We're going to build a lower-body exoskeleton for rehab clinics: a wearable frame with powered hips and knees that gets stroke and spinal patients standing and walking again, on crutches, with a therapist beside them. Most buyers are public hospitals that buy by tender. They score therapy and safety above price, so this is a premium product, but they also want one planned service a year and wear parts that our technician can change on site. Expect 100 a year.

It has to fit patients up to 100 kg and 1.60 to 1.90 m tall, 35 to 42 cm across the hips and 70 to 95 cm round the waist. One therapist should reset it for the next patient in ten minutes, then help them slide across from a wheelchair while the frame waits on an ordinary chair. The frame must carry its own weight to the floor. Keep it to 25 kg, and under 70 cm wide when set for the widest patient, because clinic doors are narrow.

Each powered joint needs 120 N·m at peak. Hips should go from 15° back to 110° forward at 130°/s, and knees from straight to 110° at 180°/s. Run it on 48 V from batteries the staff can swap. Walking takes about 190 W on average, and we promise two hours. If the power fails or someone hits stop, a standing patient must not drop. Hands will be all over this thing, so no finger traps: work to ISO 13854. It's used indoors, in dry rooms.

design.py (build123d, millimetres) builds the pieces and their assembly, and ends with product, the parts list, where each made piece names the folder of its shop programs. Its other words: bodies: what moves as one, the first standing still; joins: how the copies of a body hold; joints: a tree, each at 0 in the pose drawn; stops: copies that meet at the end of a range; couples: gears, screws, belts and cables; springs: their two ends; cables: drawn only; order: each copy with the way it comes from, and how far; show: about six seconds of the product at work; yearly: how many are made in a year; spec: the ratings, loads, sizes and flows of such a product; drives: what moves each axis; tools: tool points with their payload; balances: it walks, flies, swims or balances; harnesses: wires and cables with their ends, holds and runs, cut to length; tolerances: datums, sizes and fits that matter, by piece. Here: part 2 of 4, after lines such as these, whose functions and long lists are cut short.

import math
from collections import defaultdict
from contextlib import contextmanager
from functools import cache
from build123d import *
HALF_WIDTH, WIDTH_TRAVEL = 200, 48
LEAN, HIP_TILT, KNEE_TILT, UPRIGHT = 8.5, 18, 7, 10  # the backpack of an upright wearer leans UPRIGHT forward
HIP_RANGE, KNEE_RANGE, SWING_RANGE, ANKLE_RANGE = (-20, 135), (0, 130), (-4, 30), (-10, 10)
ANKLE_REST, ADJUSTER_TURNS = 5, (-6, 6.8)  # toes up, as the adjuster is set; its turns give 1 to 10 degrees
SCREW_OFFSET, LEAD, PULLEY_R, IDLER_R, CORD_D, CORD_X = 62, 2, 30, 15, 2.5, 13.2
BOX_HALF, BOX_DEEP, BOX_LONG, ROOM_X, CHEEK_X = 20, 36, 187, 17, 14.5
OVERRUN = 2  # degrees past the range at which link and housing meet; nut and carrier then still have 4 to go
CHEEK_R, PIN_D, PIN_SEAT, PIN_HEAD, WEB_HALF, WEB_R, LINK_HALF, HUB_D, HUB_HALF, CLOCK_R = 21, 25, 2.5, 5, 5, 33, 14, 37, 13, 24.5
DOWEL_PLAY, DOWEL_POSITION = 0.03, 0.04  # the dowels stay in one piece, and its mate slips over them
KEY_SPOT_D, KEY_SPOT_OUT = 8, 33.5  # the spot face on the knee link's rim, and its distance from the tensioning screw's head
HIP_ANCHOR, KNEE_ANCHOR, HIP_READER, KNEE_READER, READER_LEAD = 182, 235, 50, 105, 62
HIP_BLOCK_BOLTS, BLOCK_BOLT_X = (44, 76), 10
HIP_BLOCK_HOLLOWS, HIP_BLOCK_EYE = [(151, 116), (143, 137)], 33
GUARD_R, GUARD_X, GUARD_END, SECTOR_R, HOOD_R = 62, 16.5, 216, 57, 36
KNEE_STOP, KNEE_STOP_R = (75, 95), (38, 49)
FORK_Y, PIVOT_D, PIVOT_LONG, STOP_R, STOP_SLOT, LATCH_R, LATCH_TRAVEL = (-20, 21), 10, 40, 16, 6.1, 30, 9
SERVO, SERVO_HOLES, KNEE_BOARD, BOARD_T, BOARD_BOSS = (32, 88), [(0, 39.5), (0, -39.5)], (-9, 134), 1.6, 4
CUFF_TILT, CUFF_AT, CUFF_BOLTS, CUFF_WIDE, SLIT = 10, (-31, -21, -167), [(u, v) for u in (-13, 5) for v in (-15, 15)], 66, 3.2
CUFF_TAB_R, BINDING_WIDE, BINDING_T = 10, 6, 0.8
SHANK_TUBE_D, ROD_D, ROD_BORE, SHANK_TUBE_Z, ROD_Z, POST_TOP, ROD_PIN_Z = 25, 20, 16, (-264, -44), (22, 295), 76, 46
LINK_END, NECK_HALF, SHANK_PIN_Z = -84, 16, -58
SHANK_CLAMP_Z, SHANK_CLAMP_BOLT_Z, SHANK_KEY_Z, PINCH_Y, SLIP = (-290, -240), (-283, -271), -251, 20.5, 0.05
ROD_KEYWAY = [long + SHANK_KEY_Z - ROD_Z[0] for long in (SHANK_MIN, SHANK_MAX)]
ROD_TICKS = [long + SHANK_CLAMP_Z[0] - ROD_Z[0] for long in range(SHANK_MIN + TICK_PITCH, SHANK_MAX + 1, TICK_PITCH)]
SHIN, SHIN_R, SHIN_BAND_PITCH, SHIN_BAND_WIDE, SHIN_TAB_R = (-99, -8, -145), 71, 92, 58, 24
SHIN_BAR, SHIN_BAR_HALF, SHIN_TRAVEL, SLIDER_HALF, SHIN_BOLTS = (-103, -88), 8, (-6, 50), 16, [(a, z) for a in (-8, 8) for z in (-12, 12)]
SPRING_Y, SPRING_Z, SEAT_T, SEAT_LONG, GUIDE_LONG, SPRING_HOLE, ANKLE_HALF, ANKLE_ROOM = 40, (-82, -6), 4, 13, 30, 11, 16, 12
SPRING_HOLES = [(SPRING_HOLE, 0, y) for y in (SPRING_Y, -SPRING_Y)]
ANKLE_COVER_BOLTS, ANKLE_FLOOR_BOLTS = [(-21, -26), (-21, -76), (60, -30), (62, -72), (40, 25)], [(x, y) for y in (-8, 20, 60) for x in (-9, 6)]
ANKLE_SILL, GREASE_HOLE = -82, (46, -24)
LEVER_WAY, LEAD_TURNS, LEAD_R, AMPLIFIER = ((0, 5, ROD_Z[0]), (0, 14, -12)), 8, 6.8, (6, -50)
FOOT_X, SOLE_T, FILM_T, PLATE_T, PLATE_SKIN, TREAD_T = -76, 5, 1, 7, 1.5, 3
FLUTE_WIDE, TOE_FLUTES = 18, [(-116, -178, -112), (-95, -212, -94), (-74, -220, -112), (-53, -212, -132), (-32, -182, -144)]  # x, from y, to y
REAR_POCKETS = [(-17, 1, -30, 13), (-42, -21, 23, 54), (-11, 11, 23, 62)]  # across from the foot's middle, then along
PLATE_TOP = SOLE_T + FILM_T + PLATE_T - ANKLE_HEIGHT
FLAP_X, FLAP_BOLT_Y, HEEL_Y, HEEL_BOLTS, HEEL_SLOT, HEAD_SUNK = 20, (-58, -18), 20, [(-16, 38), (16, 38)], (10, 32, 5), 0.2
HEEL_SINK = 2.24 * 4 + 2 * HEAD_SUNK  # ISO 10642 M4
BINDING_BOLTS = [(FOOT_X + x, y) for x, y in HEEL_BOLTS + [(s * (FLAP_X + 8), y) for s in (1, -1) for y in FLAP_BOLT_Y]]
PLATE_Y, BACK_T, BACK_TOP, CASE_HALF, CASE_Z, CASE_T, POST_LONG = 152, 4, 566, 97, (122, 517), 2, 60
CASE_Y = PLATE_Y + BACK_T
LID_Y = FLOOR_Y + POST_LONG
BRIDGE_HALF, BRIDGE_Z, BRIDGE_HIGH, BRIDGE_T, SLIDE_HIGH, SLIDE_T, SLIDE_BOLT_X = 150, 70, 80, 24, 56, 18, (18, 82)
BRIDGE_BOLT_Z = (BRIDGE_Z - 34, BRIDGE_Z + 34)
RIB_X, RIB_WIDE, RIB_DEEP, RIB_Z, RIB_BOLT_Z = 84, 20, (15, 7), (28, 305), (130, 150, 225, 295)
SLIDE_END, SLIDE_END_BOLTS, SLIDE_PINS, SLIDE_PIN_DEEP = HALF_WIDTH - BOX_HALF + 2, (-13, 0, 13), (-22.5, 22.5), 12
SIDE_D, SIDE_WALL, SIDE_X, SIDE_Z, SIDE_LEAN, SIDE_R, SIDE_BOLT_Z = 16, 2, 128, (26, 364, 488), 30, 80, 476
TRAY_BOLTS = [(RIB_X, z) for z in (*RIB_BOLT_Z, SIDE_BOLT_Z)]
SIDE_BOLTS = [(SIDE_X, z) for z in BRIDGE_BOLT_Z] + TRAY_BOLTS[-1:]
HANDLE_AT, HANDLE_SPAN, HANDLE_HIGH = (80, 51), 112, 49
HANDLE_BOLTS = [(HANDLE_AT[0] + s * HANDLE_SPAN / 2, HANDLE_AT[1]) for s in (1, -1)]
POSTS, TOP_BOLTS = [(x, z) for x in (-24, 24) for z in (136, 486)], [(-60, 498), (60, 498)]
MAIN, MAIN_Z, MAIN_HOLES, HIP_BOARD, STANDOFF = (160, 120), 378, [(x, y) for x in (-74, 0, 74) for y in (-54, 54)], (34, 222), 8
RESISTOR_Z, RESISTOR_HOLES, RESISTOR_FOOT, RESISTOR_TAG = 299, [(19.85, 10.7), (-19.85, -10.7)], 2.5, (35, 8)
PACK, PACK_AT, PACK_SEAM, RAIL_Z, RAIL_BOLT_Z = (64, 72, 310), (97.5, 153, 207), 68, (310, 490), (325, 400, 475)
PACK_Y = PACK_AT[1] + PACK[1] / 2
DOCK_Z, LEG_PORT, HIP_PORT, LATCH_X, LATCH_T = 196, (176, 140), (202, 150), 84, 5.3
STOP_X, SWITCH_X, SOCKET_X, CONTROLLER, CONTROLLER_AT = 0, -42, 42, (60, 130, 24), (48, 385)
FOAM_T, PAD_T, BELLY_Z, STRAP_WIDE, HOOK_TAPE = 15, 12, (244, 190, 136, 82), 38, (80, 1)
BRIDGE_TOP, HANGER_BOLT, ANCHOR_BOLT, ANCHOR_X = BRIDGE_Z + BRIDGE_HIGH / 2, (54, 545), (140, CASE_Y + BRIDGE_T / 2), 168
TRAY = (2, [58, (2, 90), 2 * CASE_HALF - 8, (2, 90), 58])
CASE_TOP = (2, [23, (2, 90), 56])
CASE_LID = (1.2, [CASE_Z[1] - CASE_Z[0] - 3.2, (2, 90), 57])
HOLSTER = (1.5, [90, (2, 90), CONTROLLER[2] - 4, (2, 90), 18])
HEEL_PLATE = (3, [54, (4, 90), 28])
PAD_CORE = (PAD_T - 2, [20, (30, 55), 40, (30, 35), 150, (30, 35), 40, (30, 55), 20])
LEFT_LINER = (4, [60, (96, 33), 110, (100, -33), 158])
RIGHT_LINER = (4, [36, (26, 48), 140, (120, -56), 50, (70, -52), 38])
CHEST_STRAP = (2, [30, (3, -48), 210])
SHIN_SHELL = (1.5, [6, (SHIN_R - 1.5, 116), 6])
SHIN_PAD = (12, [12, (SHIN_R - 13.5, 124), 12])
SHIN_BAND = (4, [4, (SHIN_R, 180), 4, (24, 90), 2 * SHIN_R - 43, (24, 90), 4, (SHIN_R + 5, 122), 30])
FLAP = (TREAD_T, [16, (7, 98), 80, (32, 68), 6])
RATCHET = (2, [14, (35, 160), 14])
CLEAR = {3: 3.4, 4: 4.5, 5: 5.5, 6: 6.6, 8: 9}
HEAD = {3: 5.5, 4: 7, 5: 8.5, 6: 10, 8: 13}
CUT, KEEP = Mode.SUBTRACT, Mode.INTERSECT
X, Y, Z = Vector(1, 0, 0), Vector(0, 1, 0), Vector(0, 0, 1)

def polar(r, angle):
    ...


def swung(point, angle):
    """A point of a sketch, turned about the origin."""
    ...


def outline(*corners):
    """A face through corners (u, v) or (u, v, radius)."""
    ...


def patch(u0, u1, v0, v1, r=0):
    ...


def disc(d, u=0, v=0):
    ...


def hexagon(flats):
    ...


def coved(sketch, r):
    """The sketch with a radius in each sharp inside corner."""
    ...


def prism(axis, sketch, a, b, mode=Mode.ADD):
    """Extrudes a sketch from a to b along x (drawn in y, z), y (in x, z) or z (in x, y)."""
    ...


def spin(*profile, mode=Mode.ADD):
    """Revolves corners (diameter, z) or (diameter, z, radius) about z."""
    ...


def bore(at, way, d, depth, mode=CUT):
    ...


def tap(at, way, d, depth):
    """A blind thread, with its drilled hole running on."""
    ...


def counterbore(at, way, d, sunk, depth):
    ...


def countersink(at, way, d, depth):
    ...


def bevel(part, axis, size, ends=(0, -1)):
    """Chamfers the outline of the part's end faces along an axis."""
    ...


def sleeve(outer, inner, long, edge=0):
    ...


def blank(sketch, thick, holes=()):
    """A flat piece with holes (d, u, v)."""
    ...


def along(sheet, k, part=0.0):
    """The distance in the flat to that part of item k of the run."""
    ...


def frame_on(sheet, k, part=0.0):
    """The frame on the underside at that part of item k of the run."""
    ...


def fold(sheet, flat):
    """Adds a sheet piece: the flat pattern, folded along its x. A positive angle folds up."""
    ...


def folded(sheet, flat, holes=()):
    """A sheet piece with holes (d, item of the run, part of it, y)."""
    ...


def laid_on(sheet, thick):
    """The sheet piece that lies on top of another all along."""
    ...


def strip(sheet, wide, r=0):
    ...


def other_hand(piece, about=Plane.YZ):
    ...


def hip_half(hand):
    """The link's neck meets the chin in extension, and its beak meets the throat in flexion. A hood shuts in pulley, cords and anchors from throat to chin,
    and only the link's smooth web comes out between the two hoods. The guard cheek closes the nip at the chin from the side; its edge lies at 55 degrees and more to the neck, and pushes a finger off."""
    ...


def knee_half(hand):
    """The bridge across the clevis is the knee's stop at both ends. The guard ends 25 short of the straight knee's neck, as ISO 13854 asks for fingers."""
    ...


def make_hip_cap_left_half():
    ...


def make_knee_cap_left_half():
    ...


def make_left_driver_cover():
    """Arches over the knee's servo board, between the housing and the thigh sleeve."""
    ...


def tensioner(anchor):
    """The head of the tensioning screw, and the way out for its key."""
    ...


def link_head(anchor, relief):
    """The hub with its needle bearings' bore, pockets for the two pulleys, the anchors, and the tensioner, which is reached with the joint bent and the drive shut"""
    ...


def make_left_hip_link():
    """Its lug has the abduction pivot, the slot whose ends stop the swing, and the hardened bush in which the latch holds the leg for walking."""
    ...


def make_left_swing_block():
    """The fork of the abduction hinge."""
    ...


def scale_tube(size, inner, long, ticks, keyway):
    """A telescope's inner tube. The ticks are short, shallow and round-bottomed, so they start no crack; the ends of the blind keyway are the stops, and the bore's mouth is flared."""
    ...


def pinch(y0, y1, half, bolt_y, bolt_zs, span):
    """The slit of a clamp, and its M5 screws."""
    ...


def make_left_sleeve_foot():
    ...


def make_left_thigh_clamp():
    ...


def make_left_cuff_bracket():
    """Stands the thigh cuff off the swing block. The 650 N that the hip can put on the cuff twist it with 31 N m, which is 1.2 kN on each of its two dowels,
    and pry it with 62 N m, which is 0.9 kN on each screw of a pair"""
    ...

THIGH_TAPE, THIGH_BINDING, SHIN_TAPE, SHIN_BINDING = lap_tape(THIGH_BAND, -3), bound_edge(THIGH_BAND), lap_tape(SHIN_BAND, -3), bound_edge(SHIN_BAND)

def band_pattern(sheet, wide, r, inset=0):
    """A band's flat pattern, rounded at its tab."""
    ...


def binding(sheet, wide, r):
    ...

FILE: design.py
def make_hook_tape():
    return blank(patch(0, HOOK_TAPE[0], -STRAP_WIDE / 2, STRAP_WIDE / 2, 3), HOOK_TAPE[1])


def make_hip_pad():
    return blank(outline((-34, -4, 22), (16, 38, 20), (78, 38, 14), (78, -28, 18), (20, -42, 24)), 12)


def in_hip_frame(y, z):
    """A point of the torso's side view in the hip drive's."""
    return swung((y, z), HIP_TILT)


@cache
def make_left_hip_block():
    """Two dowels 45 apart pass the hip's torque to the width slide, 2.7 kN each at peak; the three screws only hold the faces together."""
    back, slide_y = SCREW_OFFSET + BOX_DEEP, CASE_Y + SLIDE_T / 2
    with BuildPart() as block:
        prism("x", outline((back, 35, 2), (back + 16, 35, 6), (160, 72, 14), (163, 112, 30), (142, 162, 10), (back + 12, 152, 8), (back + 9, 90, 6), (back, 86, 2)), -BOX_HALF + 2, BOX_HALF - 2)
        bevel(block, Axis.X, 1.5)
        for z in SLIDE_END_BOLTS:
            counterbore((BOX_HALF - 2, *in_hip_frame(slide_y, BRIDGE_Z + z)), -X, 6 if z else 8, 8, 2 * BOX_HALF)
        for z in HIP_BLOCK_BOLTS:
            for x in (BLOCK_BOLT_X, -BLOCK_BOLT_X):
                counterbore((x, back + 70, z), -Y, 6, 60 if z < 60 else 35, 70)
        for d, z in (*[(6 + DOWEL_PLAY, z) for z in SLIDE_PINS], (6, HIP_BLOCK_EYE)):
            bore((-BOX_HALF, *in_hip_frame(slide_y, BRIDGE_Z + z)), X, d, 2 * BOX_HALF)
        hollows = [patch(101.5, 135, 52, 68, 6.5), outline((111, 83, 6.5), (133, 83, 6.5), (116, 138, 6.5)), *[disc(13, *p) for p in HIP_BLOCK_HOLLOWS]]
        prism("x", Sketch(hollows), -BOX_HALF, BOX_HALF - 5, CUT)
    return block.part


# ================================================================ shank
def make_knee_link():
    """Its fin meets the housing's bridge in extension, and its heel in flexion."""
    fin, heel = KNEE_STOP[1] + KNEE_TILT - KNEE_RANGE[0] + OVERRUN, KNEE_STOP[0] + KNEE_TILT - KNEE_RANGE[1] - OVERRUN
    sector = disc(2 * SECTOR_R) & outline((0, 0), (*polar(KNEE_STOP_R[1], fin), 1), polar(70, 128), (-90, 0), (-90, -90), (0, -90))
    neck = outline((0, 0), (-NECK_HALF, 0), (-NECK_HALF, LINK_END, 3), (NECK_HALF, LINK_END, 3), (NECK_HALF, -44), (*polar(45, heel), 1))
    head, out = tensioner(KNEE_ANCHOR)
    with BuildPart() as link:
        prism("x", coved(disc(2 * WEB_R) + sector + neck, 3.2), -LINK_HALF, LINK_HALF)
        prism("x", patch(-NECK_HALF, NECK_HALF, LINK_END, SHANK_TUBE_Z[1], 3), -NECK_HALF, NECK_HALF)
        link_head(KNEE_ANCHOR, disc(2 * WEB_R + 1) + outline(polar(WEB_R + 0.5, 193), (-50, 65), (60, 65), polar(70, heel), (0, 0)))
        bore(head + out * KEY_SPOT_OUT, out, KEY_SPOT_D, 10)  # the key hole's drill starts square on this
        bore((0, 0, LINK_END), Z, SHANK_TUBE_D + SLIP, SHANK_TUBE_Z[1] - LINK_END)
        bore((-NECK_HALF, 0, SHANK_PIN_Z), X, 6, 2 * NECK_HALF)
        bore((0, 0, SHANK_TUBE_Z[1]), Z, 18, 8)  # the foot lead turns into the tube here
        bore((-LINK_HALF, 0, SHANK_TUBE_Z[1] + 4), X, 5, 2 * LINK_HALF)
    return link.part


def make_shank_tube():
    """Reamed H7 for the rod, and bonded and pinned in the knee link. The key screw passes through its wall, so rod and clamp can neither turn nor come off."""
    with BuildPart() as tube:
        add(sleeve(SHANK_TUBE_D, ROD_D, SHANK_TUBE_Z[1] - SHANK_TUBE_Z[0], 0.5))
        bore((-NECK_HALF, 0, SHANK_PIN_Z - SHANK_TUBE_Z[0]), X, 6, 2 * NECK_HALF)
        bore((0, 0, SHANK_KEY_Z - SHANK_TUBE_Z[0]), -X, 6.1, NECK_HALF)
    return tube.part


def tube_collar():
    return outline((-16.5, -16.5, 14), (16.5, -16.5, 14), (16.5, 9, 6), (12, 13.5, 6), (12, 27, 2), (-12, 27, 2), (-12, 13.5, 6), (-16.5, 9, 6))


@cache
def make_left_shank_clamp():
    """Its closed upper half is a loose fit on the tube, and is bonded with a 20 h6 mandrel through both bores, which lines them up; only the slit half, which grips the rod, is slackened."""
    (low, high), seat = SHANK_CLAMP_Z, SHANK_TUBE_Z[0]
    with BuildPart() as clamp:
        prism("z", tube_collar(), low, seat - 1)
        prism("z", patch(-16.5, 16.5, -16.5, 16.5, 14), seat - 1, high)
        bevel(clamp, Axis.Z, 1)
        bore((0, 0, low), Z, ROD_D, high - low)
        bore((0, 0, seat), Z, SHANK_TUBE_D + 0.2, high - seat)
        pinch(0, 30, 12, PINCH_Y, SHANK_CLAMP_BOLT_Z, (low - SLIT, seat + 1))
        bore((0, 0, SHANK_KEY_Z), -X, 6, 20)
    return clamp.part


def make_shank_rod():
    with BuildPart() as rod:
        scale_tube(ROD_D, ROD_BORE, ROD_Z[1] - ROD_Z[0], ROD_TICKS, ROD_KEYWAY)
        bore((-12, 0, ROD_PIN_Z - ROD_Z[0]), X, 5, 24)
    return rod.part


def make_shin_arm():
    """The ends of the slot in its bar stop the slider."""
    (front, back), half, r = SHIN_BAR, SHIN_BAR_HALF, 3.1
    near, far = (SHIN[0] - travel for travel in SHIN_TRAVEL)
    end = far - 10
    arm = outline((9, 0), (2, front, 66), (end, front, 2), (end, back, 2), (-56, back, 8), (-12, back + 18, 50), (-3, 0))
    with BuildPart() as part:
        prism("z", coved(tube_collar() + arm, 6.5), -20, 20)
        prism("y", outline((20, -20), (20, 20), (-17, 20), (-50, half, 20), (end - 1, half), (end - 1, -half), (-50, -half, 20), (-17, -20)), -120, 40, KEEP)
        prism("y", patch(far - r, near + r, -r, r, r), front, back, CUT)
        bore((0, 0, -20), Z, SHANK_TUBE_D + SLIP, 40)
        pinch(0, 30, 12, PINCH_Y, (-10, 10), (-25, 25))
    return part.part


def make_shin_slider():
    """Straddles the bar, so the shell cannot rock; its origin is on the shell's axis."""
    seat, gap = SHIN_BAR[1] - SHIN[1], SHIN_BAR_HALF + SLIP
    with BuildPart() as slider:
        prism("z", patch(-SLIDER_HALF, SLIDER_HALF, seat - 8, seat + 20, 2) - disc(2 * SHIN_R), -SLIDER_HALF, SLIDER_HALF)
        prism("y", patch(-20, 20, -gap, gap), seat - 8, seat, CUT)
        bore((0, seat, 0), Y, 6, 12)
        for a, z in SHIN_BOLTS:
            tap((*polar(SHIN_R - 0.5, a - 90), z), polar(1, a - 90), 4, 9)
    return slider.part


def make_shin_shell():
    return folded(SHIN_SHELL, strip(SHIN_SHELL, 156, 5), [(CLEAR[4], 1, 0.5 + a / SHIN_SHELL[1][1][1], z) for a, z in SHIN_BOLTS])


def make_shin_pad():
    return folded(SHIN_PAD, strip(SHIN_PAD, 168, 10))


def make_shin_band():
    """Wraps the calf and laps over its first turn, which is faced with pile; it ends in a round pull tab."""
    return folded(SHIN_BAND, band_pattern(SHIN_BAND, SHIN_BAND_WIDE, SHIN_TAB_R))


def make_shin_binding():
    return binding(SHIN_BINDING, SHIN_BAND_WIDE, SHIN_TAB_R)


def make_shin_hook_tape():
    """Sewn inside the lap. Its 63 cm2 hold 600 N, and half of that with the band let out by 80"""
    return folded(SHIN_TAPE, strip(SHIN_TAPE, STRAP_WIDE))


# ================================================================ ankle and foot
ARM_TOP, POST_BACK = ((47, 11), (13, 14)), ((13, 14), swung((16, 52), ANKLE_REST))  # the lever's two stop faces, at rest


def ankle_outline():
    return outline((-56, PLATE_TOP, 2), (68, PLATE_TOP, 4), (72, -76, 20), (66, -18, 30), (54, 28, 10), (17, 35, 5), (8, 18, 8), (-18, 14, 10), (-28, 0, 8), (-56, 0, 3))


@cache
def make_left_ankle_box():
    """At the ends of the range the lever lies flat on the roof or on the lip in front of it."""
    floor = SPRING_Z[0] - SEAT_T
    roof, lip = (Axis(swung(a, turn), Vector(swung(b, turn)) - swung(a, turn)) for (a, b), turn in zip((ARM_TOP, POST_BACK), ANKLE_RANGE[::-1]))
    back, corner, mouth = (tuple(p)[:2] for p in (roof.position - roof.direction * 6, roof.intersect(lip), lip.position + lip.direction * 30))
    room = outline((-53, 40), (-53, floor, 3.2), (-26, floor, 3.2), (-26, -19, 3), (-16, -19, 3), (-16, ANKLE_SILL, 3.2), (26, ANKLE_SILL, 0.5), (26, floor, 3.2), (53, floor, 3.2), (53, -66, 2), (65, -62, 6.5), (63, -40, 6.5), (53, -36, 2),
                   (53, -22, 6), (57, -12, 6), (*back, 5), (*corner, 4), mouth)
    with BuildPart() as box:
        prism("x", ankle_outline(), -ANKLE_HALF, ANKLE_ROOM)
        bevel(box, Axis.X, 1.5, [0])
        prism("x", room + patch(-23, 0, -69, -33, 6.5), -ANKLE_ROOM, ANKLE_ROOM, CUT)
        bore((-ANKLE_HALF, 0, 0), X, 10, 6)
        for y, z in ANKLE_COVER_BOLTS:
            tap((ANKLE_ROOM, y, z), -X, 4, 8)
        for d, x, y in [*SPRING_HOLES, (8, 0, AMPLIFIER[0]), *[(5, *p) for p in ANKLE_FLOOR_BOLTS[:4]]]:
            bore((x, y, PLATE_TOP), Z, d, ANKLE_SILL - PLATE_TOP)
        for p in ANKLE_FLOOR_BOLTS[4:]:
            tap((*p, PLATE_TOP), Z, 5, 11)
        bore((-ANKLE_HALF, *GREASE_HOLE), X, 4, ANKLE_HALF - ANKLE_ROOM)
    return box.part


@cache
def make_left_ankle_cover():
    with BuildPart() as cover:
        prism("x", ankle_outline(), ANKLE_ROOM, ANKLE_HALF)
        bevel(cover, Axis.X, 1, [-1])
        bore((ANKLE_ROOM, 0, 0), X, 10, 6)
        for span in ((-52, -28), (-14, 52)):
            prism("x", patch(*span, -85, -20, 6.5), ANKLE_ROOM, ANKLE_HALF - 1.5, CUT)
        for y, z in ANKLE_COVER_BOLTS:
            bore((ANKLE_ROOM, y, z), X, CLEAR[4], 6)
    return cover.part


def make_ankle_lever():
    """Rocks between two die springs: 2 x 60 N/mm at 40 mm give 3.4 N m a degree."""
    arms = [(-17, 23, 8), (-49, 22, 4), (-49, 10, 3), (-14, 10, 6), (-12, -13, 10), (12, -13, 8), (18, -2, 6), (47, -2, 2), (*ARM_TOP[0], 2), (*ARM_TOP[1], 3.2)]
    post = [(16, 52, 20), (13, POST_TOP, 2), (-13, POST_TOP, 2), (-16, 54, 20)]
    with BuildPart() as lever:
        prism("x", outline(*[(*swung(p, -ANKLE_REST), p[2]) for p in arms], *post), 0.2 - ANKLE_ROOM, ANKLE_ROOM - 0.2)
        bevel(lever, Axis.X, 1.5)
        bore((-ANKLE_ROOM, 0, 0), X, 13, 2 * ANKLE_ROOM)
        bore((0, 0, POST_TOP), -Z, ROD_D, POST_TOP - ROD_Z[0])
        bore((-ANKLE_ROOM, 0, ROD_PIN_Z), X, 5, 2 * ANKLE_ROOM)
        bore(LEVER_WAY[1], Vector(LEVER_WAY[0]) - LEVER_WAY[1], 5, 38)  # the foot lead
        for y in (SPRING_Y, -SPRING_Y):
            bore((0, *swung((y, -3), -ANKLE_REST)), (0, *polar(1, 90 - ANKLE_REST)), 6, 30)
    return lever.part


def make_ankle_bush():
    """Its bore closes when it is pressed in, and must then still run free on the 10 m6 pin."""
    return sleeve(13.04, 10.06, 2 * ANKLE_ROOM - 0.1, 0.4)


def make_rod_collar():
    return sleeve(23, ROD_D, 3, 0.5)


def make_spring_seat():
    """Lies loose on the tip of its stud. It tilts with the lever, so its spigot is short and only centres the spring; it is tapped for the draw rod"""
    with BuildPart() as seat:
        spin((6.2, 0), (18, 0), (19, 0.5), (19, SEAT_T), (9.8, SEAT_T), (9.8, SEAT_LONG - 0.5), (8.8, SEAT_LONG), (6, SEAT_LONG), (6, SEAT_LONG - 6), (6.2, SEAT_LONG - 6))
    return seat.part


def make_spring_foot():
    """Its long spigot stands still, and keeps the spring off the box's walls. Foot, free spring and seat are stood in the empty box. An M6 draw rod is put up through the sole
    into the seat's thread, and a nut on a spacer tube under the foot draws it down by 17.5, so the lever slides in over it and pin and cover go on unloaded"""
    with BuildPart() as foot:
        spin((CLEAR[6], -2), (SPRING_HOLE - 1.1, -2), (SPRING_HOLE - 0.1, -1.5), (SPRING_HOLE - 0.1, 0), (19, 0), (19, SEAT_T), (9.8, SEAT_T), (9.8, GUIDE_LONG - 0.5), (8.8, GUIDE_LONG), (CLEAR[6], GUIDE_LONG))
    return foot.part


def make_ankle_adjuster():
    """The ring by which the resting angle is set."""
    horns = outline((-6, -19, 1.5), (6, -19, 1.5), (7, -13, 3.5), (14.5, -7, 9), (14, 15, 2), (0, 13, 20), (-14, 15, 2), (-14.5, -7, 9), (-7, -13, 3.5))
    with BuildPart() as ring:
        prism("x", horns, -5, 5)
        bevel(ring, Axis.X, 1)
        bore((-5, 0, 0), X, 18, 10)
        bore((0, 0, -19), Z, 6, 12)
    return ring.part


FOREFOOT = [(-122, -84, 60), (-138, -150, 120), (-122, -230, 46), (-36, -230, 50), (-6, -156, 90), (-19, -100, 30)]


def foot_outline():
    return outline(*FOREFOOT, (17, -58, 12), (17, 70, 10), (-40, 72, 20), (-72, 88, 50), (-134, 70, 46))


@cache
def make_left_foot_plate():
    """Solid from the ankle box to the ball of the foot, and pocketed under toe tread, arch tread and heel plate, where it is lightly loaded."""
    pockets = [patch(x - FLUTE_WIDE / 2, x + FLUTE_WIDE / 2, *span, 6.5) for x, *span in TOE_FLUTES]
    pockets += [patch(FOOT_X + a, FOOT_X + b, *span, 6.5) for a, b, *span in REAR_POCKETS]
    with BuildPart() as plate:
        prism("z", foot_outline(), 0, PLATE_T)
        bevel(plate, Axis.Z, 0.8, [-1])
        prism("z", Sketch(pockets), PLATE_SKIN, PLATE_T, CUT)
        for x, y in ANKLE_FLOOR_BOLTS:
            countersink((x, y, 0), Z, 5, PLATE_T)
        bore((0, AMPLIFIER[0], 0), Z, 8, PLATE_T)  # the sensor film's wires
        for d, x, y in [*SPRING_HOLES, *[(4, *p) for p in BINDING_BOLTS]]:
            bore((x, y, 0), Z, d, PLATE_T)
    return plate.part


TOE_SEAM = -208


def make_sole():
    return blank(foot_outline() & patch(-200, 50, TOE_SEAM, 100), SOLE_T, SPRING_HOLES)


def make_toe_bumper():
    """A harder rubber, where the toe scuffs."""
    return blank(foot_outline() & patch(-200, 50, -300, TOE_SEAM), SOLE_T)


def make_toe_tread():
    return blank(outline((-120, -88, 4), (-135, -150, 117), (-120, -226, 43), (-38, -226, 47), (-9, -156, 87), (-28, -88, 4)), TREAD_T)


def make_arch_tread():
    return blank(patch(1 - FLAP_X, FLAP_X - 1, -85, 16, 3), TREAD_T)


def make_heel_plate():
    """Set to the shoe along two countersunk slots. Its prongs close toward each other behind the heel."""
    end, root, (first, last, wide), thick = along(HEEL_PLATE, -1, 1), HEEL_PLATE[1][0] - 3, HEEL_SLOT, HEEL_PLATE[0]
    half = [(0, 46, 4), (34, 46, 16), (root, 28, 2), (end, 28, 18), (end, 2.5, 2), (end - 8, 2.5, 3), (end - 17, 9, 8), (root - 6, 9, 5)]
    flat = outline(*[(u, -v, r) for u, v, r in half], *half[::-1])
    sink = (HEEL_SINK - wide) / 2
    with BuildPart() as plate:
        fold(HEEL_PLATE, flat)
        for v, _ in HEEL_BOLTS:
            side = [(wide / 2, 0), (wide / 2, thick - sink), (wide / 2 + sink, thick)]
            prism("x", outline(*[(v + r, z) for r, z in side], *[(v - r, z) for r, z in side[::-1]]), first, last, CUT)
            for u in (first, last):
                bore((u, v, 0), Z, wide, thick)
                add(Solid.make_cone(wide / 2, wide / 2 + sink, sink, Plane((u, v, thick - sink))), mode=CUT)
    return plate.part


@cache
def make_left_flap():
    """The binding's flap on the left of either foot; it leans forward over the instep."""
    rise, turn, end = along(FLAP, 2), along(FLAP, 3), along(FLAP, -1, 1)
    flat = outline((0, -76, 4), (rise + 6, -76, 10), (turn - 24, -116, 12), (turn - 6, -120, 20), (end - 26, -134, 40), (end, -128, 6), (end, -70, 6), (end - 22, -50, 60), (turn - 8, -24, 90), (rise + 6, 0, 10), (0, 0, 4))
    return folded(FLAP, flat, [(9, 0, 0.5, y) for y in FLAP_BOLT_Y])


def make_flush_washer():
    """Its cone takes a countersunk M4 head, and its rim is drawn into the leather."""
    with BuildPart() as washer:
        spin((8.96, 0), (14, 0), (14, -0.4), (9.3, -0.4), (5.4, -2.35), (4.26, -2.35))
    return washer.part


def make_ratchet_strap():
    with BuildPart() as strap:
        fold(RATCHET, strip(RATCHET, 20, 4))
        for k in range(8, 26):
            add(Solid.make_box(1.6, 14, 1.2).moved(frame_on(RATCHET, 1, k / 28) * Pos(-0.8, -7, -0.8)))
    return strap.part


def make_ratchet_buckle():
    with BuildPart() as buckle:
        prism("y", outline((-18, 0), (18, 0), (18, 8, 3), (-4, 13, 6), (-22, 12, 1), (-18, 6)), -14, 14)
        prism("y", patch(-2, 14, 3, 20), -10, 10, CUT)
    return buckle.part


# ================================================================ left and right
@cache
def make_left_hip_outer_half():
    return hip_half(1)


def make_right_hip_outer_half():
    return other_hand(hip_half(1))


@cache
def make_left_hip_inner_half():
    return hip_half(-1)


def make_right_hip_inner_half():
    return other_hand(hip_half(-1))


def make_hip_cap_right_half():
    return other_hand(make_hip_cap_left_half())


@cache
def make_left_knee_outer_half():
    return knee_half(1)


def make_right_knee_outer_half():
    return other_hand(knee_half(1))


@cache
def make_left_knee_inner_half():
    return knee_half(-1)


def make_right_knee_inner_half():
    return other_hand(knee_half(-1))


def make_knee_cap_right_half():
    return other_hand(make_knee_cap_left_half())


def make_right_driver_cover():
    return other_hand(make_left_driver_cover())


def make_right_hip_link():
    return other_hand(make_left_hip_link())


def make_right_swing_block():
    return other_hand(make_left_swing_block())


def make_right_sleeve_foot():
    return other_hand(make_left_sleeve_foot())


def make_right_thigh_clamp():
    return other_hand(make_left_thigh_clamp())


def make_right_shank_clamp():
    return other_hand(make_left_shank_clamp())


def make_right_hip_block():
    return other_hand(make_left_hip_block())


def make_right_ankle_box():
    return other_hand(make_left_ankle_box())


def make_right_ankle_cover():
    return other_hand(make_left_ankle_cover())


def make_right_foot_plate():
    return other_hand(make_left_foot_plate())


def make_right_pack_case():
    return other_hand(make_left_pack_case())


def make_right_pack_foot():
    return other_hand(make_left_pack_foot())


def make_right_cuff_bracket():
    return other_hand(make_left_cuff_bracket())


def make_right_flap():
    return other_hand(make_left_flap(), Plane.XZ)


# ================================================================ torso
def both(points):
    return [(s * x, z) for x, z in points for s in (1, -1)]


def make_back_plate():
    with BuildPart() as plate:
        prism("z", outline((-74, -62, 20), (74, -62, 20), (95, 10, 30), (95, 515, 30), (72, BACK_TOP, 14), (-72, BACK_TOP, 14), (-95, 515, 30), (-95, 10, 30)), 0, BACK_T)
        for half, low, high in ((64, -48, 20), (72, 46, 94), (74, 150, 292), (74, 306, 472), (42, 512, 552)):
            prism("z", patch(-half, half, low, high, 11), 0, BACK_T, CUT)
        for d, points in ((5, [(x, z) for x in (-RIB_X, 0, RIB_X) for z in BRIDGE_BOLT_Z] + both(TRAY_BOLTS)), (4, POSTS)):
            for x, z in points:
                bore((x, z, 0), Z, CLEAR[d], BACK_T)
        for x, z in TOP_BOLTS + both([HANGER_BOLT]):
            bore((x, z, 0), Z, 4, BACK_T)
    return plate.part


def make_back_rib():
    """The pair leads the hips' reaction from the bridge into the tray's walls: 50 MPa in walking and 130 at 2 x 120 N m"""
    (low, high), (root, tip) = RIB_Z, RIB_DEEP
    with BuildPart() as rib:
        prism("x", outline((0, low, 1), (0, high, 1), (-tip, high, 3), (-root, RIB_BOLT_Z[1] + 10), (-root, low, 3)), -RIB_WIDE / 2, RIB_WIDE / 2)
        for z in (*BRIDGE_BOLT_Z, *RIB_BOLT_Z):
            bore((0, 0, z), -Y, 5, root)
    return rib.part


def make_pelvic_bridge():
    """A channel for the two width slides; the ends of its slots are their stops."""
    with BuildPart() as bridge:
        prism("y", patch(-BRIDGE_HALF, BRIDGE_HALF, -BRIDGE_HIGH / 2, BRIDGE_HIGH / 2, 6), 0, BRIDGE_T)
        bevel(bridge, Axis.Y, 1.5, [-1])
        prism("y", patch(-160, 160, -SLIDE_HIGH / 2, SLIDE_HIGH / 2), 0, SLIDE_T, CUT)
        for s in (1, -1):
            for x in SLIDE_BOLT_X:
                prism("y", patch(*sorted((s * (x - 4.1), s * (x + WIDTH_TRAVEL + 4.1))), -4.1, 4.1, 4.1), 0, BRIDGE_T, CUT)
        for z in BRIDGE_BOLT_Z:
            for x in (-SIDE_X, 0, SIDE_X):
                tap((x, 0, z - BRIDGE_Z), Y, 5, 14)
            for x in (-RIB_X, RIB_X):
                bore((x, 0, z - BRIDGE_Z), Y, CLEAR[5], BRIDGE_T)
        for x, z in both(HANDLE_BOLTS):
            countersink((x, SLIDE_T, z - BRIDGE_Z), Y, 6, BRIDGE_T)
        for x, y in both([ANCHOR_BOLT]):
            tap((x, y - CASE_Y, BRIDGE_HIGH / 2), -Z, 4, 7)
    return bridge.part


def make_width_slide():
    end, half = SLIDE_END, SLIDE_HIGH / 2 - 0.05
    with BuildPart() as slide:
        prism("y", patch(4, end, -half, half, 1), 0.1, SLIDE_T)
        bevel(slide, Axis.Y, 0.8)
        for x0, x1 in ((30, 70), (94, end - 26)):
            prism("y", patch(x0, x1, -20, 20, 7), 0, SLIDE_T - 4, CUT)
        for x in SLIDE_BOLT_X:
            bore((x, 0, 0), Y, 8, SLIDE_T)
        for z in SLIDE_END_BOLTS:
            tap((end, SLIDE_T / 2, z), -X, 6 if z else 8, 15)
        for z in SLIDE_PINS:
            bore((end, SLIDE_T / 2, z), -X, 6, SLIDE_PIN_DEEP + 4)
    return slide.part


def make_main_board():
    return blank(patch(-MAIN[0] / 2, MAIN[0] / 2, -MAIN[1] / 2, MAIN[1] / 2), BOARD_T, [(3.2, *p) for p in MAIN_HOLES])


def make_servo_board():
    return blank(patch(-SERVO[0] / 2, SERVO[0] / 2, -SERVO[1] / 2, SERVO[1] / 2), BOARD_T, [(3.2, *p) for p in SERVO_HOLES])

def board_posts():
    """Where the main board and the two hip servo boards stand in the tray, as (x, z)."""
    return [(x, MAIN_Z + y) for x, y in MAIN_HOLES] + [(s * HIP_BOARD[0] - u, HIP_BOARD[1] + v) for s in (1, -1) for u, v in SERVO_HOLES]


def make_case_tray():
    floor, wall = TRAY[1][2], TRAY[1][0]
    holes = [(d, 2, 0.5 + x / floor, z) for d, points in ((CLEAR[5], both(TRAY_BOLTS)), (CLEAR[4], POSTS + TOP_BOLTS), (4.2, board_posts())) for x, z in points]
    holes += [(4.2, 2, 0.5 + u / floor, RESISTOR_Z + v) for u, v in RESISTOR_HOLES]
    in_walls = [(CLEAR[4], PACK_Y, z) for z in RAIL_BOLT_Z] + [(14, PACK_Y, DOCK_Z), (CLEAR[3], PACK_Y - 15, DOCK_Z), (CLEAR[3], PACK_Y + 15, DOCK_Z), (14, *LEG_PORT), (9, *HIP_PORT)]
    for d, y, z in in_walls:
        holes += [(d, 0, (LID_Y - y) / wall, z), (d, 4, 1 - (LID_Y - y) / wall, z)]
    return folded(TRAY, patch(0, along(TRAY, -1, 1), *CASE_Z, 2), holes)


def make_case_top():
    leg, share = CASE_TOP[1][0], 1 - (LID_Y - PACK_Y) / CASE_TOP[1][2]
    holes = [(CLEAR[4], 0, 1 - (CASE_Z[1] - 4 - z) / leg, x) for x, z in TOP_BOLTS]
    holes += [(16.2, 2, share, x) for x in (STOP_X, SWITCH_X, SOCKET_X)] + [(5.4, 2, share, s * LATCH_X) for s in (1, -1)]
    return folded(CASE_TOP, strip(CASE_TOP, 2 * CASE_HALF - 8.5, 2), holes)


HOLSTER_Z = CONTROLLER_AT[1] - CONTROLLER[1] / 2
HOLSTER_BOLTS = [(CONTROLLER_AT[0] + x, HOLSTER_Z + 77) for x in (-36, 36)]


def make_case_lid():
    back, end = CASE_LID[1][0], along(CASE_LID, -1, 1)
    wide, narrow = CASE_HALF, CASE_HALF - CASE_T - 0.5
    flat = outline((0, -wide, 3), (back - 2, -wide, 1), (back - 2, -narrow, 1), (end, -narrow, 3), (end, narrow, 3), (back - 2, narrow, 1), (back - 2, wide, 1), (0, wide, 3))
    for s in (*range(50, 90, 8), *range(280, 320, 8)):  # vents
        flat -= patch(s, s + 3, -70, -10, 1.5)
    return folded(CASE_LID, flat, [(d, 0, (CASE_Z[1] - z) / back, x) for d, points in ((CLEAR[4], POSTS), (5.4, HOLSTER_BOLTS)) for x, z in points])


def side_tube_corners():
    low, knee, high = SIDE_Z
    return (SIDE_X, low), (SIDE_X, knee), (RIB_X, knee + (SIDE_X - RIB_X) / math.tan(math.radians(SIDE_LEAN))), (RIB_X, high)


def make_side_tube():
    """The side of the trunk's frame, from the bridge to the upper part of the back plate. The belly straps pull on it."""
    with BuildPart() as tube:
        with BuildLine(Plane.XZ) as path:
            FilletPolyline(*side_tube_corners(), radius=SIDE_R)
        with BuildSketch(Plane((SIDE_X, 0, SIDE_Z[0]))):
            Circle(SIDE_D / 2)
            Circle(SIDE_D / 2 - SIDE_WALL, mode=CUT)
        sweep(path=path.line)
        for x, z in SIDE_BOLTS:
            bore((x, -SIDE_D, z), Y, CLEAR[5], 2 * SIDE_D)
        for z in BELLY_Z:
            bore((SIDE_X - SIDE_D, 0, z), X, CLEAR[5], 2 * SIDE_D)
    return tube.part


def make_tube_plug():
    with BuildPart() as plug:
        spin((0, -4), (11, -4), (SIDE_D - 2 * SIDE_WALL + 0.1, -3), (SIDE_D - 2 * SIDE_WALL + 0.1, 0), (SIDE_D, 0), (SIDE_D, 3, 2), (0, 3))
    return plug.part


def make_strap_loop():
    half = STRAP_WIDE / 2 + SLIP
    return blank(outline((7, -7, 6), (7, 7, 6), (-8, half + 4, 6), (-22, half + 4, 4), (-22, -half - 4, 4), (-8, -half - 4, 6)) - patch(-17, -11, -half, half, 0.5), 2, [(CLEAR[5], 0, 0)])


def make_handle():
    """The therapist's grip behind the pelvis: 36 clear for the fingers, 60 below the case and far from the packs"""
    half, out = HANDLE_SPAN / 2, HANDLE_HIGH - 6.5
    with BuildPart() as handle:
        with BuildLine(Plane.XZ) as path:
            FilletPolyline((half, 0), (half, out), (-half, out), (-half, 0), radius=20)
        with BuildSketch(Plane((half, 0, 0))):
            SlotOverall(20, 13, rotation=90)
        sweep(path=path.line)
        for x in (half, -half):
            bore((x, 0, 0), Z, 6, 12)
    return handle.part


def pack_shell(z0, z1):
    """The battery pack's shell between two heights, with the T-slot for its rail."""
    wide, deep, high = PACK
    mid = deep / 2
    prism("z", outline((0, 0, 2), (wide - 11, 0, 5), (wide, 11, 5), (wide, deep, 14), (0, deep, 2)), z0, z1)
    prism("y", outline((-1, 0), (wide - 26, 0), (wide + 1, 32, 14), (wide + 1, high, 6), (-1, high)), -1, deep + 1, KEEP)
    prism("z", patch(9.5, 49.5, 2.5, deep - 2.5, 1), 24, high - 3, CUT)
    prism("z", Sketch([patch(2.5, 12, a, b, 1) for a, b in ((2.5, mid - 15), (mid + 15, deep - 2.5))]), 24, high - 3, CUT)
    prism("z", patch(45, wide - 2.5, 12, deep - 10, 3), 40, high - 5, CUT)
    prism("z", patch(-1, 3, mid - 7.3, mid + 7.3) + patch(2.7, 6.4, mid - 12.3, mid + 12.3), 0, RAIL_Z[1] - PACK_AT[2], CUT)


@cache
def make_left_pack_case():
    with BuildPart() as case:
        pack_shell(PACK_SEAM, PACK[2])
    return case.part


@cache
def make_left_pack_foot():
    with BuildPart() as foot:
        pack_shell(0, PACK_SEAM)
        prism("z", patch(11, 24, PACK[1] / 2 - 15.5, PACK[1] / 2 + 15.5, 1), 0, 25, CUT)
    return foot.part


def make_cell_block():
    """26 cells of size 18650 with their protection board and blade socket"""
    with BuildPart() as block:
        prism("y", patch(10.5, 48.5, 50, PACK[2] - 3, 9), -33, 33)
        prism("z", patch(11.5, 23.5, -15, 15, 1), 10, 60)
    return block.part


def make_pack_dock():
    with BuildPart() as dock:
        prism("x", patch(-20, 20, -10, 10.5, 3), 0, 27)
        prism("z", patch(12, 24, -15, 15, 1), 10, PACK_AT[2] + 10 - DOCK_Z)
        bore((0, 0, 0), -X, 13.6, 4, Mode.ADD)
        for y in (-15, 15):
            bore((0, y, 0), X, 3, 8)
    return dock.part


def make_pack_rail():
    with BuildPart() as rail:
        prism("x", patch(-12, 12, *RAIL_Z, 4), 3.5, 6.5)
        prism("x", patch(-7, 7, *RAIL_Z, 4), 0, 3.5)
        for z in RAIL_BOLT_Z:
            bore((0, 0, z), X, 4, 6.5)
    return rail.part


def make_pack_latch():
    """A turn button over the pack's top"""
    return blank(outline((-8, -8, 7), (30, -6, 5), (30, 6, 5), (-8, 8, 7)), LATCH_T, [(5.1, 0, 0)])


def make_holster():
    back = HOLSTER[1][0]
    flat = outline((0, -43, 5), (30, -43, 5), (42, -24, 6), (along(HOLSTER, -1, 1), -24, 6), (along(HOLSTER, -1, 1), 24, 6), (42, 24, 6), (30, 43, 5), (0, 43, 5))
    return folded(HOLSTER, flat, [(CLEAR[4], 0, 1 - (z - HOLSTER_Z - 2) / back, x - CONTROLLER_AT[0]) for x, z in HOLSTER_BOLTS])


CONTROLLER_KEYS = [(0, -4), (0, -32), (-14, -18), (14, -18)]
CONTROLLER_BOLTS = [(x, y) for x in (-22, 22) for y in (-57, 57)]


def controller_outline(inset=0):
    return patch(inset - CONTROLLER[0] / 2, CONTROLLER[0] / 2 - inset, inset - CONTROLLER[1] / 2, CONTROLLER[1] / 2 - inset, 10 - inset)


def make_controller_case():
    """The therapist's hand controller"""
    top = CONTROLLER[2]
    with BuildPart() as case:
        prism("z", controller_outline(), 3, top)
        bevel(case, Axis.Z, 1.5, [-1])
        prism("z", controller_outline(2.4) - [disc(13, *p) for p in CONTROLLER_BOLTS], 3, top - 2.4, CUT)
        prism("z", patch(-19, 19, 14, 44, 2), 3, top, CUT)
        for x, y in CONTROLLER_KEYS:
            bore((x, y, 3), Z, 11, top)
        for x, y in CONTROLLER_BOLTS:
            bore((x, y, 3), Z, 4, 7)
        bore((0, CONTROLLER[1] / 2, 12), -Y, 10, 3)
    return case.part


def make_controller_back():
    with BuildPart() as back:
        prism("z", controller_outline(), 0, 3)
        bevel(back, Axis.Z, 1.5, [0])
        for x, y in CONTROLLER_BOLTS:
            countersink((x, y, 0), Z, 3, 3)
    return back.part


def make_keypad():
    with BuildPart() as keypad:
        prism("z", patch(-25, 25, -44, 48, 2), -7, 0)
        prism("z", patch(-6, 6, 38, 48), -13, -7)  # the coiled lead's terminals
        prism("z", patch(-18.5, 18.5, 14.5, 43.5, 2), 0, 1.5)
        for x, y in CONTROLLER_KEYS:
            bore((x, y, 0), Z, 10, 3.5, Mode.ADD)
    return keypad.part


def make_coiled_lead():
    """Hangs in a U, down beside the left pack and up behind it, from the socket on the case to the hand controller."""
    top, held = CASE_Z[1] + 8, Vector(CONTROLLER_AT[0], LID_Y + 15, HOLSTER_Z + CONTROLLER[1] - 3)
    hang = Edge.make_spline([(173, 222, 470), (173, 204, 400), (173, 212, 322), (168, 246, 330), (150, 248, 410), (136, 250, 462)])
    turns, coil = round(hang.length / 7), []
    for k in range(6 * turns + 1):
        spot, way = hang.position_at(k / 6 / turns), hang.tangent_at(k / 6 / turns)
        across = (X - way * way.X).normalized()
        u, v = polar(6.5, 60 * k)
        coil.append(spot + across * u + way.cross(across) * v)
    plug = Vector(SOCKET_X, PACK_Y, top)
    points = [plug + Z * 19, plug + Z * 24, plug + (10, 12, 44), (78, 228, 556), (108, 233, 520), (148, 233, 502), (170, 230, 488), *coil, (126, 250, 484), (94, 244, 502), held + (12, 1, 48), held + Z * 24, held + Z * 19]
    with BuildPart() as lead:
        path = Edge.make_spline(points)
        count = turns + 8
        lengths = [path.trim(k / count, (k + 1) / count) for k in range(count)]
        with BuildSketch(Plane(points[0], z_dir=path % 0)):
            Circle(2.2)
        sweep(path=Wire(lengths))
        bore(plug, Z, 14, 22, Mode.ADD)
        bore(plug, -Z, 12, 8, Mode.ADD)
        bore(held, Z, 9.9, 22, Mode.ADD)
        bore(held, -Z, 4.4, 14, Mode.ADD)
    return lead.part


def make_back_foam():
    return blank(patch(-72, 72, -60, BACK_TOP, 14), FOAM_T)


BACK_PAD, LEFT_STRAP, RIGHT_STRAP = laid_on(PAD_CORE, 2), laid_on(LEFT_LINER, 4), laid_on(RIGHT_LINER, 4)
HEM, PAD_HALF, PAD_FOOT, WING_FOOT = laid_on(BACK_PAD, BINDING_T), 74, -84, -44


def pad_layer(sheet):
    """Its wings curve forward round the trunk."""
    mid = along(sheet, 4, 0.5)
    half = [(PAD_HALF, PAD_FOOT, 60), (mid, WING_FOOT, 14), (mid, 290, 16), (mid - 44, 372, 90), (103, 420, 20), (PAD_HALF, 470, 2), (PAD_HALF, BACK_TOP + 4, 20)]
    return folded(sheet, outline(*[(mid + s, z, r) for s, z, r in half], *[(mid - s, z, r) for s, z, r in half[::-1]]))


def make_pad_core():
    return pad_layer(PAD_CORE)


def make_back_pad():
    return pad_layer(BACK_PAD)


def make_lower_hem():
    """The seam tape along the foot of the back pad and its wings."""
    mid = along(HEM, 4, 0.5)
    tip = Vector(mid, WING_FOOT) - Vector(mid - PAD_HALF, WING_FOOT - PAD_FOOT).normalized() * 12
    edge = [(mid - tip.X, tip.Y, 1), (mid - PAD_HALF, PAD_FOOT, 60), (mid + PAD_HALF, PAD_FOOT, 60), (mid + tip.X, tip.Y, 1)]
    return folded(HEM, outline(*edge, *[(s, z + BINDING_WIDE, r) for s, z, r in edge[::-1]]))


def make_upper_hem():
    """The same tape along its head, between the hanger straps."""
    half = HANGER_BOLT[0] - STRAP_WIDE / 2 - 0.5
    return blank(patch(-half, half, BACK_TOP + 4 - BINDING_WIDE, BACK_TOP + 4, 1), BINDING_T)


def make_lumbar_pad():
    return blank(patch(-74, 74, -72, 30, 14), 12)


def make_spine_pad():
    return blank(outline((-52, 40, 10), (52, 40, 10), (52, 440, 60), (34, 500, 60), (34, 540, 8), (-34, 540, 8), (-34, 500, 60), (-52, 440, 60)), 4)


WING_TIP = (frame_on(PAD_CORE, 4, 0.5).inverse() * frame_on(PAD_CORE, 8, 1)).position
BELLY_PAD, BELLY_END_X, BELLY_TAB, BELLY_RING_X = (190, 226, 4), 86, 20, 72
BELLY_STRAP = (2, [WING_TIP.X - 2 + BELLY_END_X, (3, -90), 18, (41, -20), 39, (2, 180), 39, (47, 20), 18, (6, 90), WING_TIP.X + 1 + BELLY_RING_X, (2, -225), 3, (2, 45), 58])
HANGER = (2, [46, (5, 90), PAD_T + FOAM_T + BACK_T - 10, (5, 90), 38])
ROUND_BAR = [(3.2, -180), 4.2, (1, -90), 3.3, (1, 90)]  # the way of webbing through a ladder buckle
LEFT_WEBBING = (1, [45, (4, 180), 48, *ROUND_BAR, 110])
RIGHT_WEBBING = (1, [45, (4, 180), 48, *ROUND_BAR, 21, (3.5, 180), 34, (85, 30), 4])
LIFTER = (1, [38, (2, -60), 4, (2, 60), 26, *ROUND_BAR, 28])


def make_belly_pad():
    """Sewn to the two left straps only. The right ones take on its pile by hook tape, 600 N each: peeled off, they fall aside and the pad swings open like a door"""
    wide, high, thick = BELLY_PAD
    return blank(patch(-wide / 2, wide / 2, -high / 2, high / 2, 24), thick)


def make_belly_strap():
    """From the belly pad round the wing, through its loop on the frame and back, where its hook tape takes on its own pile; the D-ring is stitched into its end.

    Two go to each side, and each lets out by 210: from a girth of 630 as drawn to 1050. The rings keep them in their loops.
    """
    return folded(BELLY_STRAP, strip(BELLY_STRAP, STRAP_WIDE))


def make_hanger_strap():
    return folded(HANGER, strip(HANGER, 38), [(CLEAR[4], 4, (BACK_TOP + 2 - HANGER_BOLT[1]) / HANGER[1][4], 0)])


def left_strap_layer(sheet):
    end = along(sheet, -1, 1)
    return folded(sheet, outline((0, 30, 6), (130, 52, 300), (310, 56, 150), (end, 152, 12), (end - 36, 190, 16), (305, 138, 90), (130, 112, 300), (0, 80, 6)))


def right_strap_layer(sheet):
    end = along(sheet, -1, 1)
    return folded(sheet, outline((0, -30, 6), (40, -34, 60), (300, -140, 200), (end, -146, 10), (end, -196, 14), (300, -212, 200), (40, -86, 60), (0, -80, 6)))


def make_left_shoulder_liner():
    return left_strap_layer(LEFT_LINER)


def make_left_shoulder_strap():
    return left_strap_layer(LEFT_STRAP)


def make_right_shoulder_liner():
    return right_strap_layer(RIGHT_LINER)


def make_right_shoulder_strap():
    return right_strap_layer(RIGHT_STRAP)


def trimming(strap, first, start, last, end):
    """What lies on a shoulder strap from the end of one straight of its run to the start of a later one."""
    thick, run = laid_on(strap, 2)
    return thick, [start, *run[first + 1:last], end]


LEFT_SLEEVE, LEFT_RAIL, RIGHT_RAIL = trimming(LEFT_STRAP, 0, 12, 2, 14), trimming(LEFT_STRAP, 2, 96, 4, 60), trimming(RIGHT_STRAP, 2, 58, 4, 40)


def ribbon(wide, *middle):
    """A flat pattern of even width about a middle line of corners (s, v) or (s, v, radius)."""
    return outline(*[(s, v - wide / 2, *r) for s, v, *r in middle], *[(s, v + wide / 2, *r) for s, v, *r in middle[::-1]])


def make_left_strap_sleeve():
    return folded(LEFT_SLEEVE, ribbon(44, (0, 65, 3), (along(LEFT_SLEEVE, -1, 1), 81, 3)))


def make_right_strap_sleeve():
    return blank(ribbon(44, (2, -69, 3), (82, -104, 3)), LEFT_SLEEVE[0])


def make_left_strap_rail():
    """The bead along which the chest strap is set."""
    return folded(LEFT_RAIL, ribbon(8, (0, 81), (150, 89, 200), (along(LEFT_RAIL, -1, 1), 118)))


def make_right_strap_rail():
    return folded(RIGHT_RAIL, ribbon(8, (0, -104), (160, -174, 200), (along(RIGHT_RAIL, -1, 1), -174)))


def make_left_side_webbing():
    """Runs from the anchor strap through the ladder buckle; its tail draws the shoulder strap tight."""
    return folded(LEFT_WEBBING, strip(LEFT_WEBBING, 25))


def make_right_side_webbing():
    return folded(RIGHT_WEBBING, strip(RIGHT_WEBBING, 25))


def make_lifter_strap():
    return folded(LIFTER, strip(LIFTER, 25))


SHOULDER = Plane((0, PLATE_Y - FOAM_T - PAD_T, 518), x_dir=-Z, z_dir=-Y).location


def on_strap(liner, k, s, v, angle=0):
    """A frame on the face of a shoulder strap, s along item k of its run."""
    return frame_on(liner, k) * Pos(s, v, 2 * liner[0]) * Rot(0, 0, angle)


LOW_BUCKLE = {1: on_strap(LEFT_LINER, 4, 110, 150, 38), -1: on_strap(RIGHT_LINER, 6, 13, -171)}


def anchor_run(side):
    """From the top of the bridge forward, then up behind the side webbing as far as the buckle."""
    end = Plane(SHOULDER * LOW_BUCKLE[side] * Pos(0, 0, -2 * LEFT_LINER[0] - LEFT_WEBBING[0]))
    rise, slant = round(math.degrees(math.atan2(-end.z_dir.Y, -end.z_dir.Z))), (BRIDGE_TOP - end.origin.Z) / end.z_dir.Y
    setback = 8 * math.tan(math.radians(rise / 2))
    return 2, [CASE_Y + BRIDGE_T - end.origin.Y + slant * end.z_dir.Z - setback, (6, rise), slant - setback]


LEFT_ANCHOR, RIGHT_ANCHOR = anchor_run(1), anchor_run(-1)


def anchor_strap(sheet, side):
    """Ties the side webbing to the frame; it passes outside the side tube, and between the pad's wing and the hip drive."""
    middle = [(0, ANCHOR_BOLT[0]), (18, ANCHOR_BOLT[0]), (32, SIDE_X + 17), (104, ANCHOR_X - 3), (along(sheet, 2, 0.4), ANCHOR_X), (along(sheet, -1, 1), abs(LOW_BUCKLE[side].position.Y))]
    return folded(sheet, ribbon(15, *[(s, side * (x - ANCHOR_BOLT[0])) for s, x in middle]), [(CLEAR[4], 0, BRIDGE_T / 2 / sheet[1][0], 0)])


def make_left_anchor_strap():
    return anchor_strap(LEFT_ANCHOR, 1)


def make_right_anchor_strap():
    return anchor_strap(RIGHT_ANCHOR, -1)


def make_chest_strap():
    return folded(CHEST_STRAP, strip(CHEST_STRAP, 20))


def make_d_ring():
    with BuildPart() as ring:
        path = outline((0, -22, 3), (30, -22, 22), (30, 22, 22), (0, 22, 3)).outer_wire()
        with BuildSketch(Plane(path @ 0, z_dir=path % 0)):
            Circle(2)
        sweep(path=path)
    return ring.part


def make_ladder_buckle():
    with BuildPart() as buckle:
        prism("z", patch(-20, 20, -17, 17, 6) - [patch(u, u + 7, -13, 13, 0.5) for u in (-15, -4, 7)], 0, 7)
        prism("z", patch(-15, 21, -13, 13), 0, 2.2, CUT)
    return buckle.part


def make_chest_buckle():
    return blank(outline((-14, -13, 3), (4, -13, 8), (16, -8, 4), (16, 8, 4), (4, 13, 8), (-14, 13, 3)) - [patch(-11, -7, -10.5, 10.5, 1), patch(0, 11, -5, 5, 3)], 6)


# ================================================================ standard parts
def screw(kind, d, long):
    """ISO 4762 cap, ISO 7380 button, ISO 10642 countersunk or ISO 4026 set screw."""
    tip = [(d, 0.12 * d - long), (0.76 * d, -long), (0, -long)]
    top, key, head = {"Cap": (d, 0.8 * d, [(HEAD[d] - 0.2 * d, d), (HEAD[d], 0.9 * d), (HEAD[d], 0), (d, 0)]),
                      "Button": (0.55 * d, 0.62 * d, [(0.9 * d, 0.55 * d), (1.55 * d, 0.33 * d), (1.9 * d, 0.08 * d), (1.9 * d, 0), (d, 0)]),
                      "Countersunk": (0, 0.62 * d, [(2.24 * d, 0), (d, -0.62 * d)]),
                      "Set": (0, 0.5 * d, [(d, 0)])}[kind]
    with BuildPart() as part:
        spin((0, top), *head, *tip)
        prism("z", hexagon(key), top - 0.45 * d, top, CUT)
    return part.part


def dowel(d, long):
    """ISO 8734, m6."""
    return sleeve(d, 0, long, 0.5)


def key_screw(long):
    """ISO 4028 M6, with a dog point 4 x 3."""
    with BuildPart() as part:
        spin((0, 0), (6, 0), (6, 3.6 - long), (4, 3 - long), (4, -long), (0, -long))
        prism("z", hexagon(3), -2, 0, CUT)
    return part.part


def p_clip(d):
    """The screw's hole is at the origin; the cable runs along x through clip_eye(d)."""
    _, y, z = clip_eye(d)
    with BuildPart() as clip:
        prism("x", disc(d + 3, y, z) + patch(-4, y, 0, 1.6) - disc(d, y, z), -4.5, 4.5)
        bore((0, 0, 0), Z, CLEAR[3], 2)
    return clip.part


def clip_eye(d):
    return 0, d / 2 + 5, d / 2 + 1.5


def grommet(hole, inner):
    with BuildPart() as part:
        spin((inner, -1.5), (hole + 3, -1.5), (hole + 3, 0), (hole, 0), (hole, CASE_T), (hole + 3, CASE_T), (hole + 3, CASE_T + 1.5), (inner, CASE_T + 1.5))
    return part.part


def panel_part(deep, *above):
    """A switch or socket in a 16 mm panel hole, with its nut; the panel's face is z = 0."""
    with BuildPart() as part:
        spin((0, -deep), (16, -deep), (16, 0), *above, (0, above[-1][1]))
    return part.part


def make_tie_mount():
    with BuildPart() as mount:
        prism("z", patch(-9.5, 9.5, -9.5, 9.5, 2), 0, 1.3)
        prism("y", patch(-4, 4, 0, 4, 0.5) - patch(-2, 2, 1.3, 2.9), -2.5, 2.5)
    return mount.part


def make_latch_body():
    with BuildPart() as body:
        spin((8, -11), (12, -11), (12, 0), (8, 0))
        prism("z", hexagon(14) - disc(8), 0, 4)
    return body.part


def make_latch_pin():
    knob = 4.1 + LATCH_TRAVEL
    with BuildPart() as pin:
        spin((0, -11), (7, -11), (7.96, -10.5), (7.96, knob), (16, knob), (21, knob + 4), (21, knob + 8, 2), (0, knob + 8))
    return pin.part


def make_cable_ring():
    with BuildPart() as ring:
        spin((0, -9), (5, -9), (5, 0), (8, 0), (8, 2), (4, 4), (4, 12), (0, 12))
        add(Solid.make_torus(10.5, 2.2, Plane((0, 0, 22), z_dir=Y)))
    return ring.part


def shoulder_screw(d, long, m, thread_long, head, high):
    """ISO 7379; the shoulder ends on z = 0."""
    with BuildPart() as part:
        spin((0, -thread_long), (m, -thread_long), (m, 0), (d, 0), (d, long), (head, long), (head, long + high), (0, long + high))
        prism("z", hexagon(d / 2), long + high / 2, long + high, CUT)
    return part.part


def make_insert():
    with BuildPart() as insert:
        spin((3, 0), (4, 0), (4, -4), (3, -4))
    return insert.part


def clinch_nut(d, shank, body, high):
    with BuildPart() as nut:
        spin((d, -0.9), (shank, -0.9), (shank, 0), (body, 0), (body, high), (d, high))
    return nut.part


def make_brake_resistor():
    """The tray is its heat sink: a sitting down that no pack takes, 430 J, warms the two by under 2 degrees"""
    with BuildPart() as resistor:
        prism("x", outline((-8, 0), (8, 0), (8, 15, 5), (-8, 15, 5)), -24.5, 24.5)
        bore((-RESISTOR_TAG[0], 0, RESISTOR_TAG[1]), X, 3, 2 * RESISTOR_TAG[0], Mode.ADD)
        for u, v in RESISTOR_HOLES:
            prism("z", Pos(u, v) * patch(-4.6, 4.6, -3.5, 3.5), 0, RESISTOR_FOOT)
            bore((u, v, 0), Z, 3.2, RESISTOR_FOOT)
    return resistor.part


# ================================================================ placing and order of assembly
# All threads go in with medium threadlocker, but for the clamps and adjusters that the therapist sets.
PLACES, BODIES, STANDARD, DOWELS = defaultdict(list), defaultdict(list, torso=[]), {}, {}
ORDER, JOINS, JOINTS, STOPS, COUPLES, DRIVES, SPRINGS, CORDS, TOOLS = ([] for _ in range(9))
BENCH = [ORDER]
HAND = {1: "left", -1: "right"}
NORM = {"Cap": "ISO4762", "Button": "ISO7380", "Countersunk": "ISO10642", "Set": "ISO4026"}


def facing(at, out, x=None):
    """The place with its z toward out."""
    return Plane(at, x_dir=x, z_dir=out).location


def step(copies, **how):
    BENCH[-1].append({"put": [copies] if isinstance(copies, str) else copies, **how})
    return copies


@contextmanager
def group(name):
    """What is put within it is built aside, and goes in later as one."""
    BENCH.append([])
    yield "@" + name
    ORDER.append({"group": name, "steps": BENCH.pop()})


def join(a, kind, *others):
    JOINS.extend([a, b, kind] for b in others)
    return a
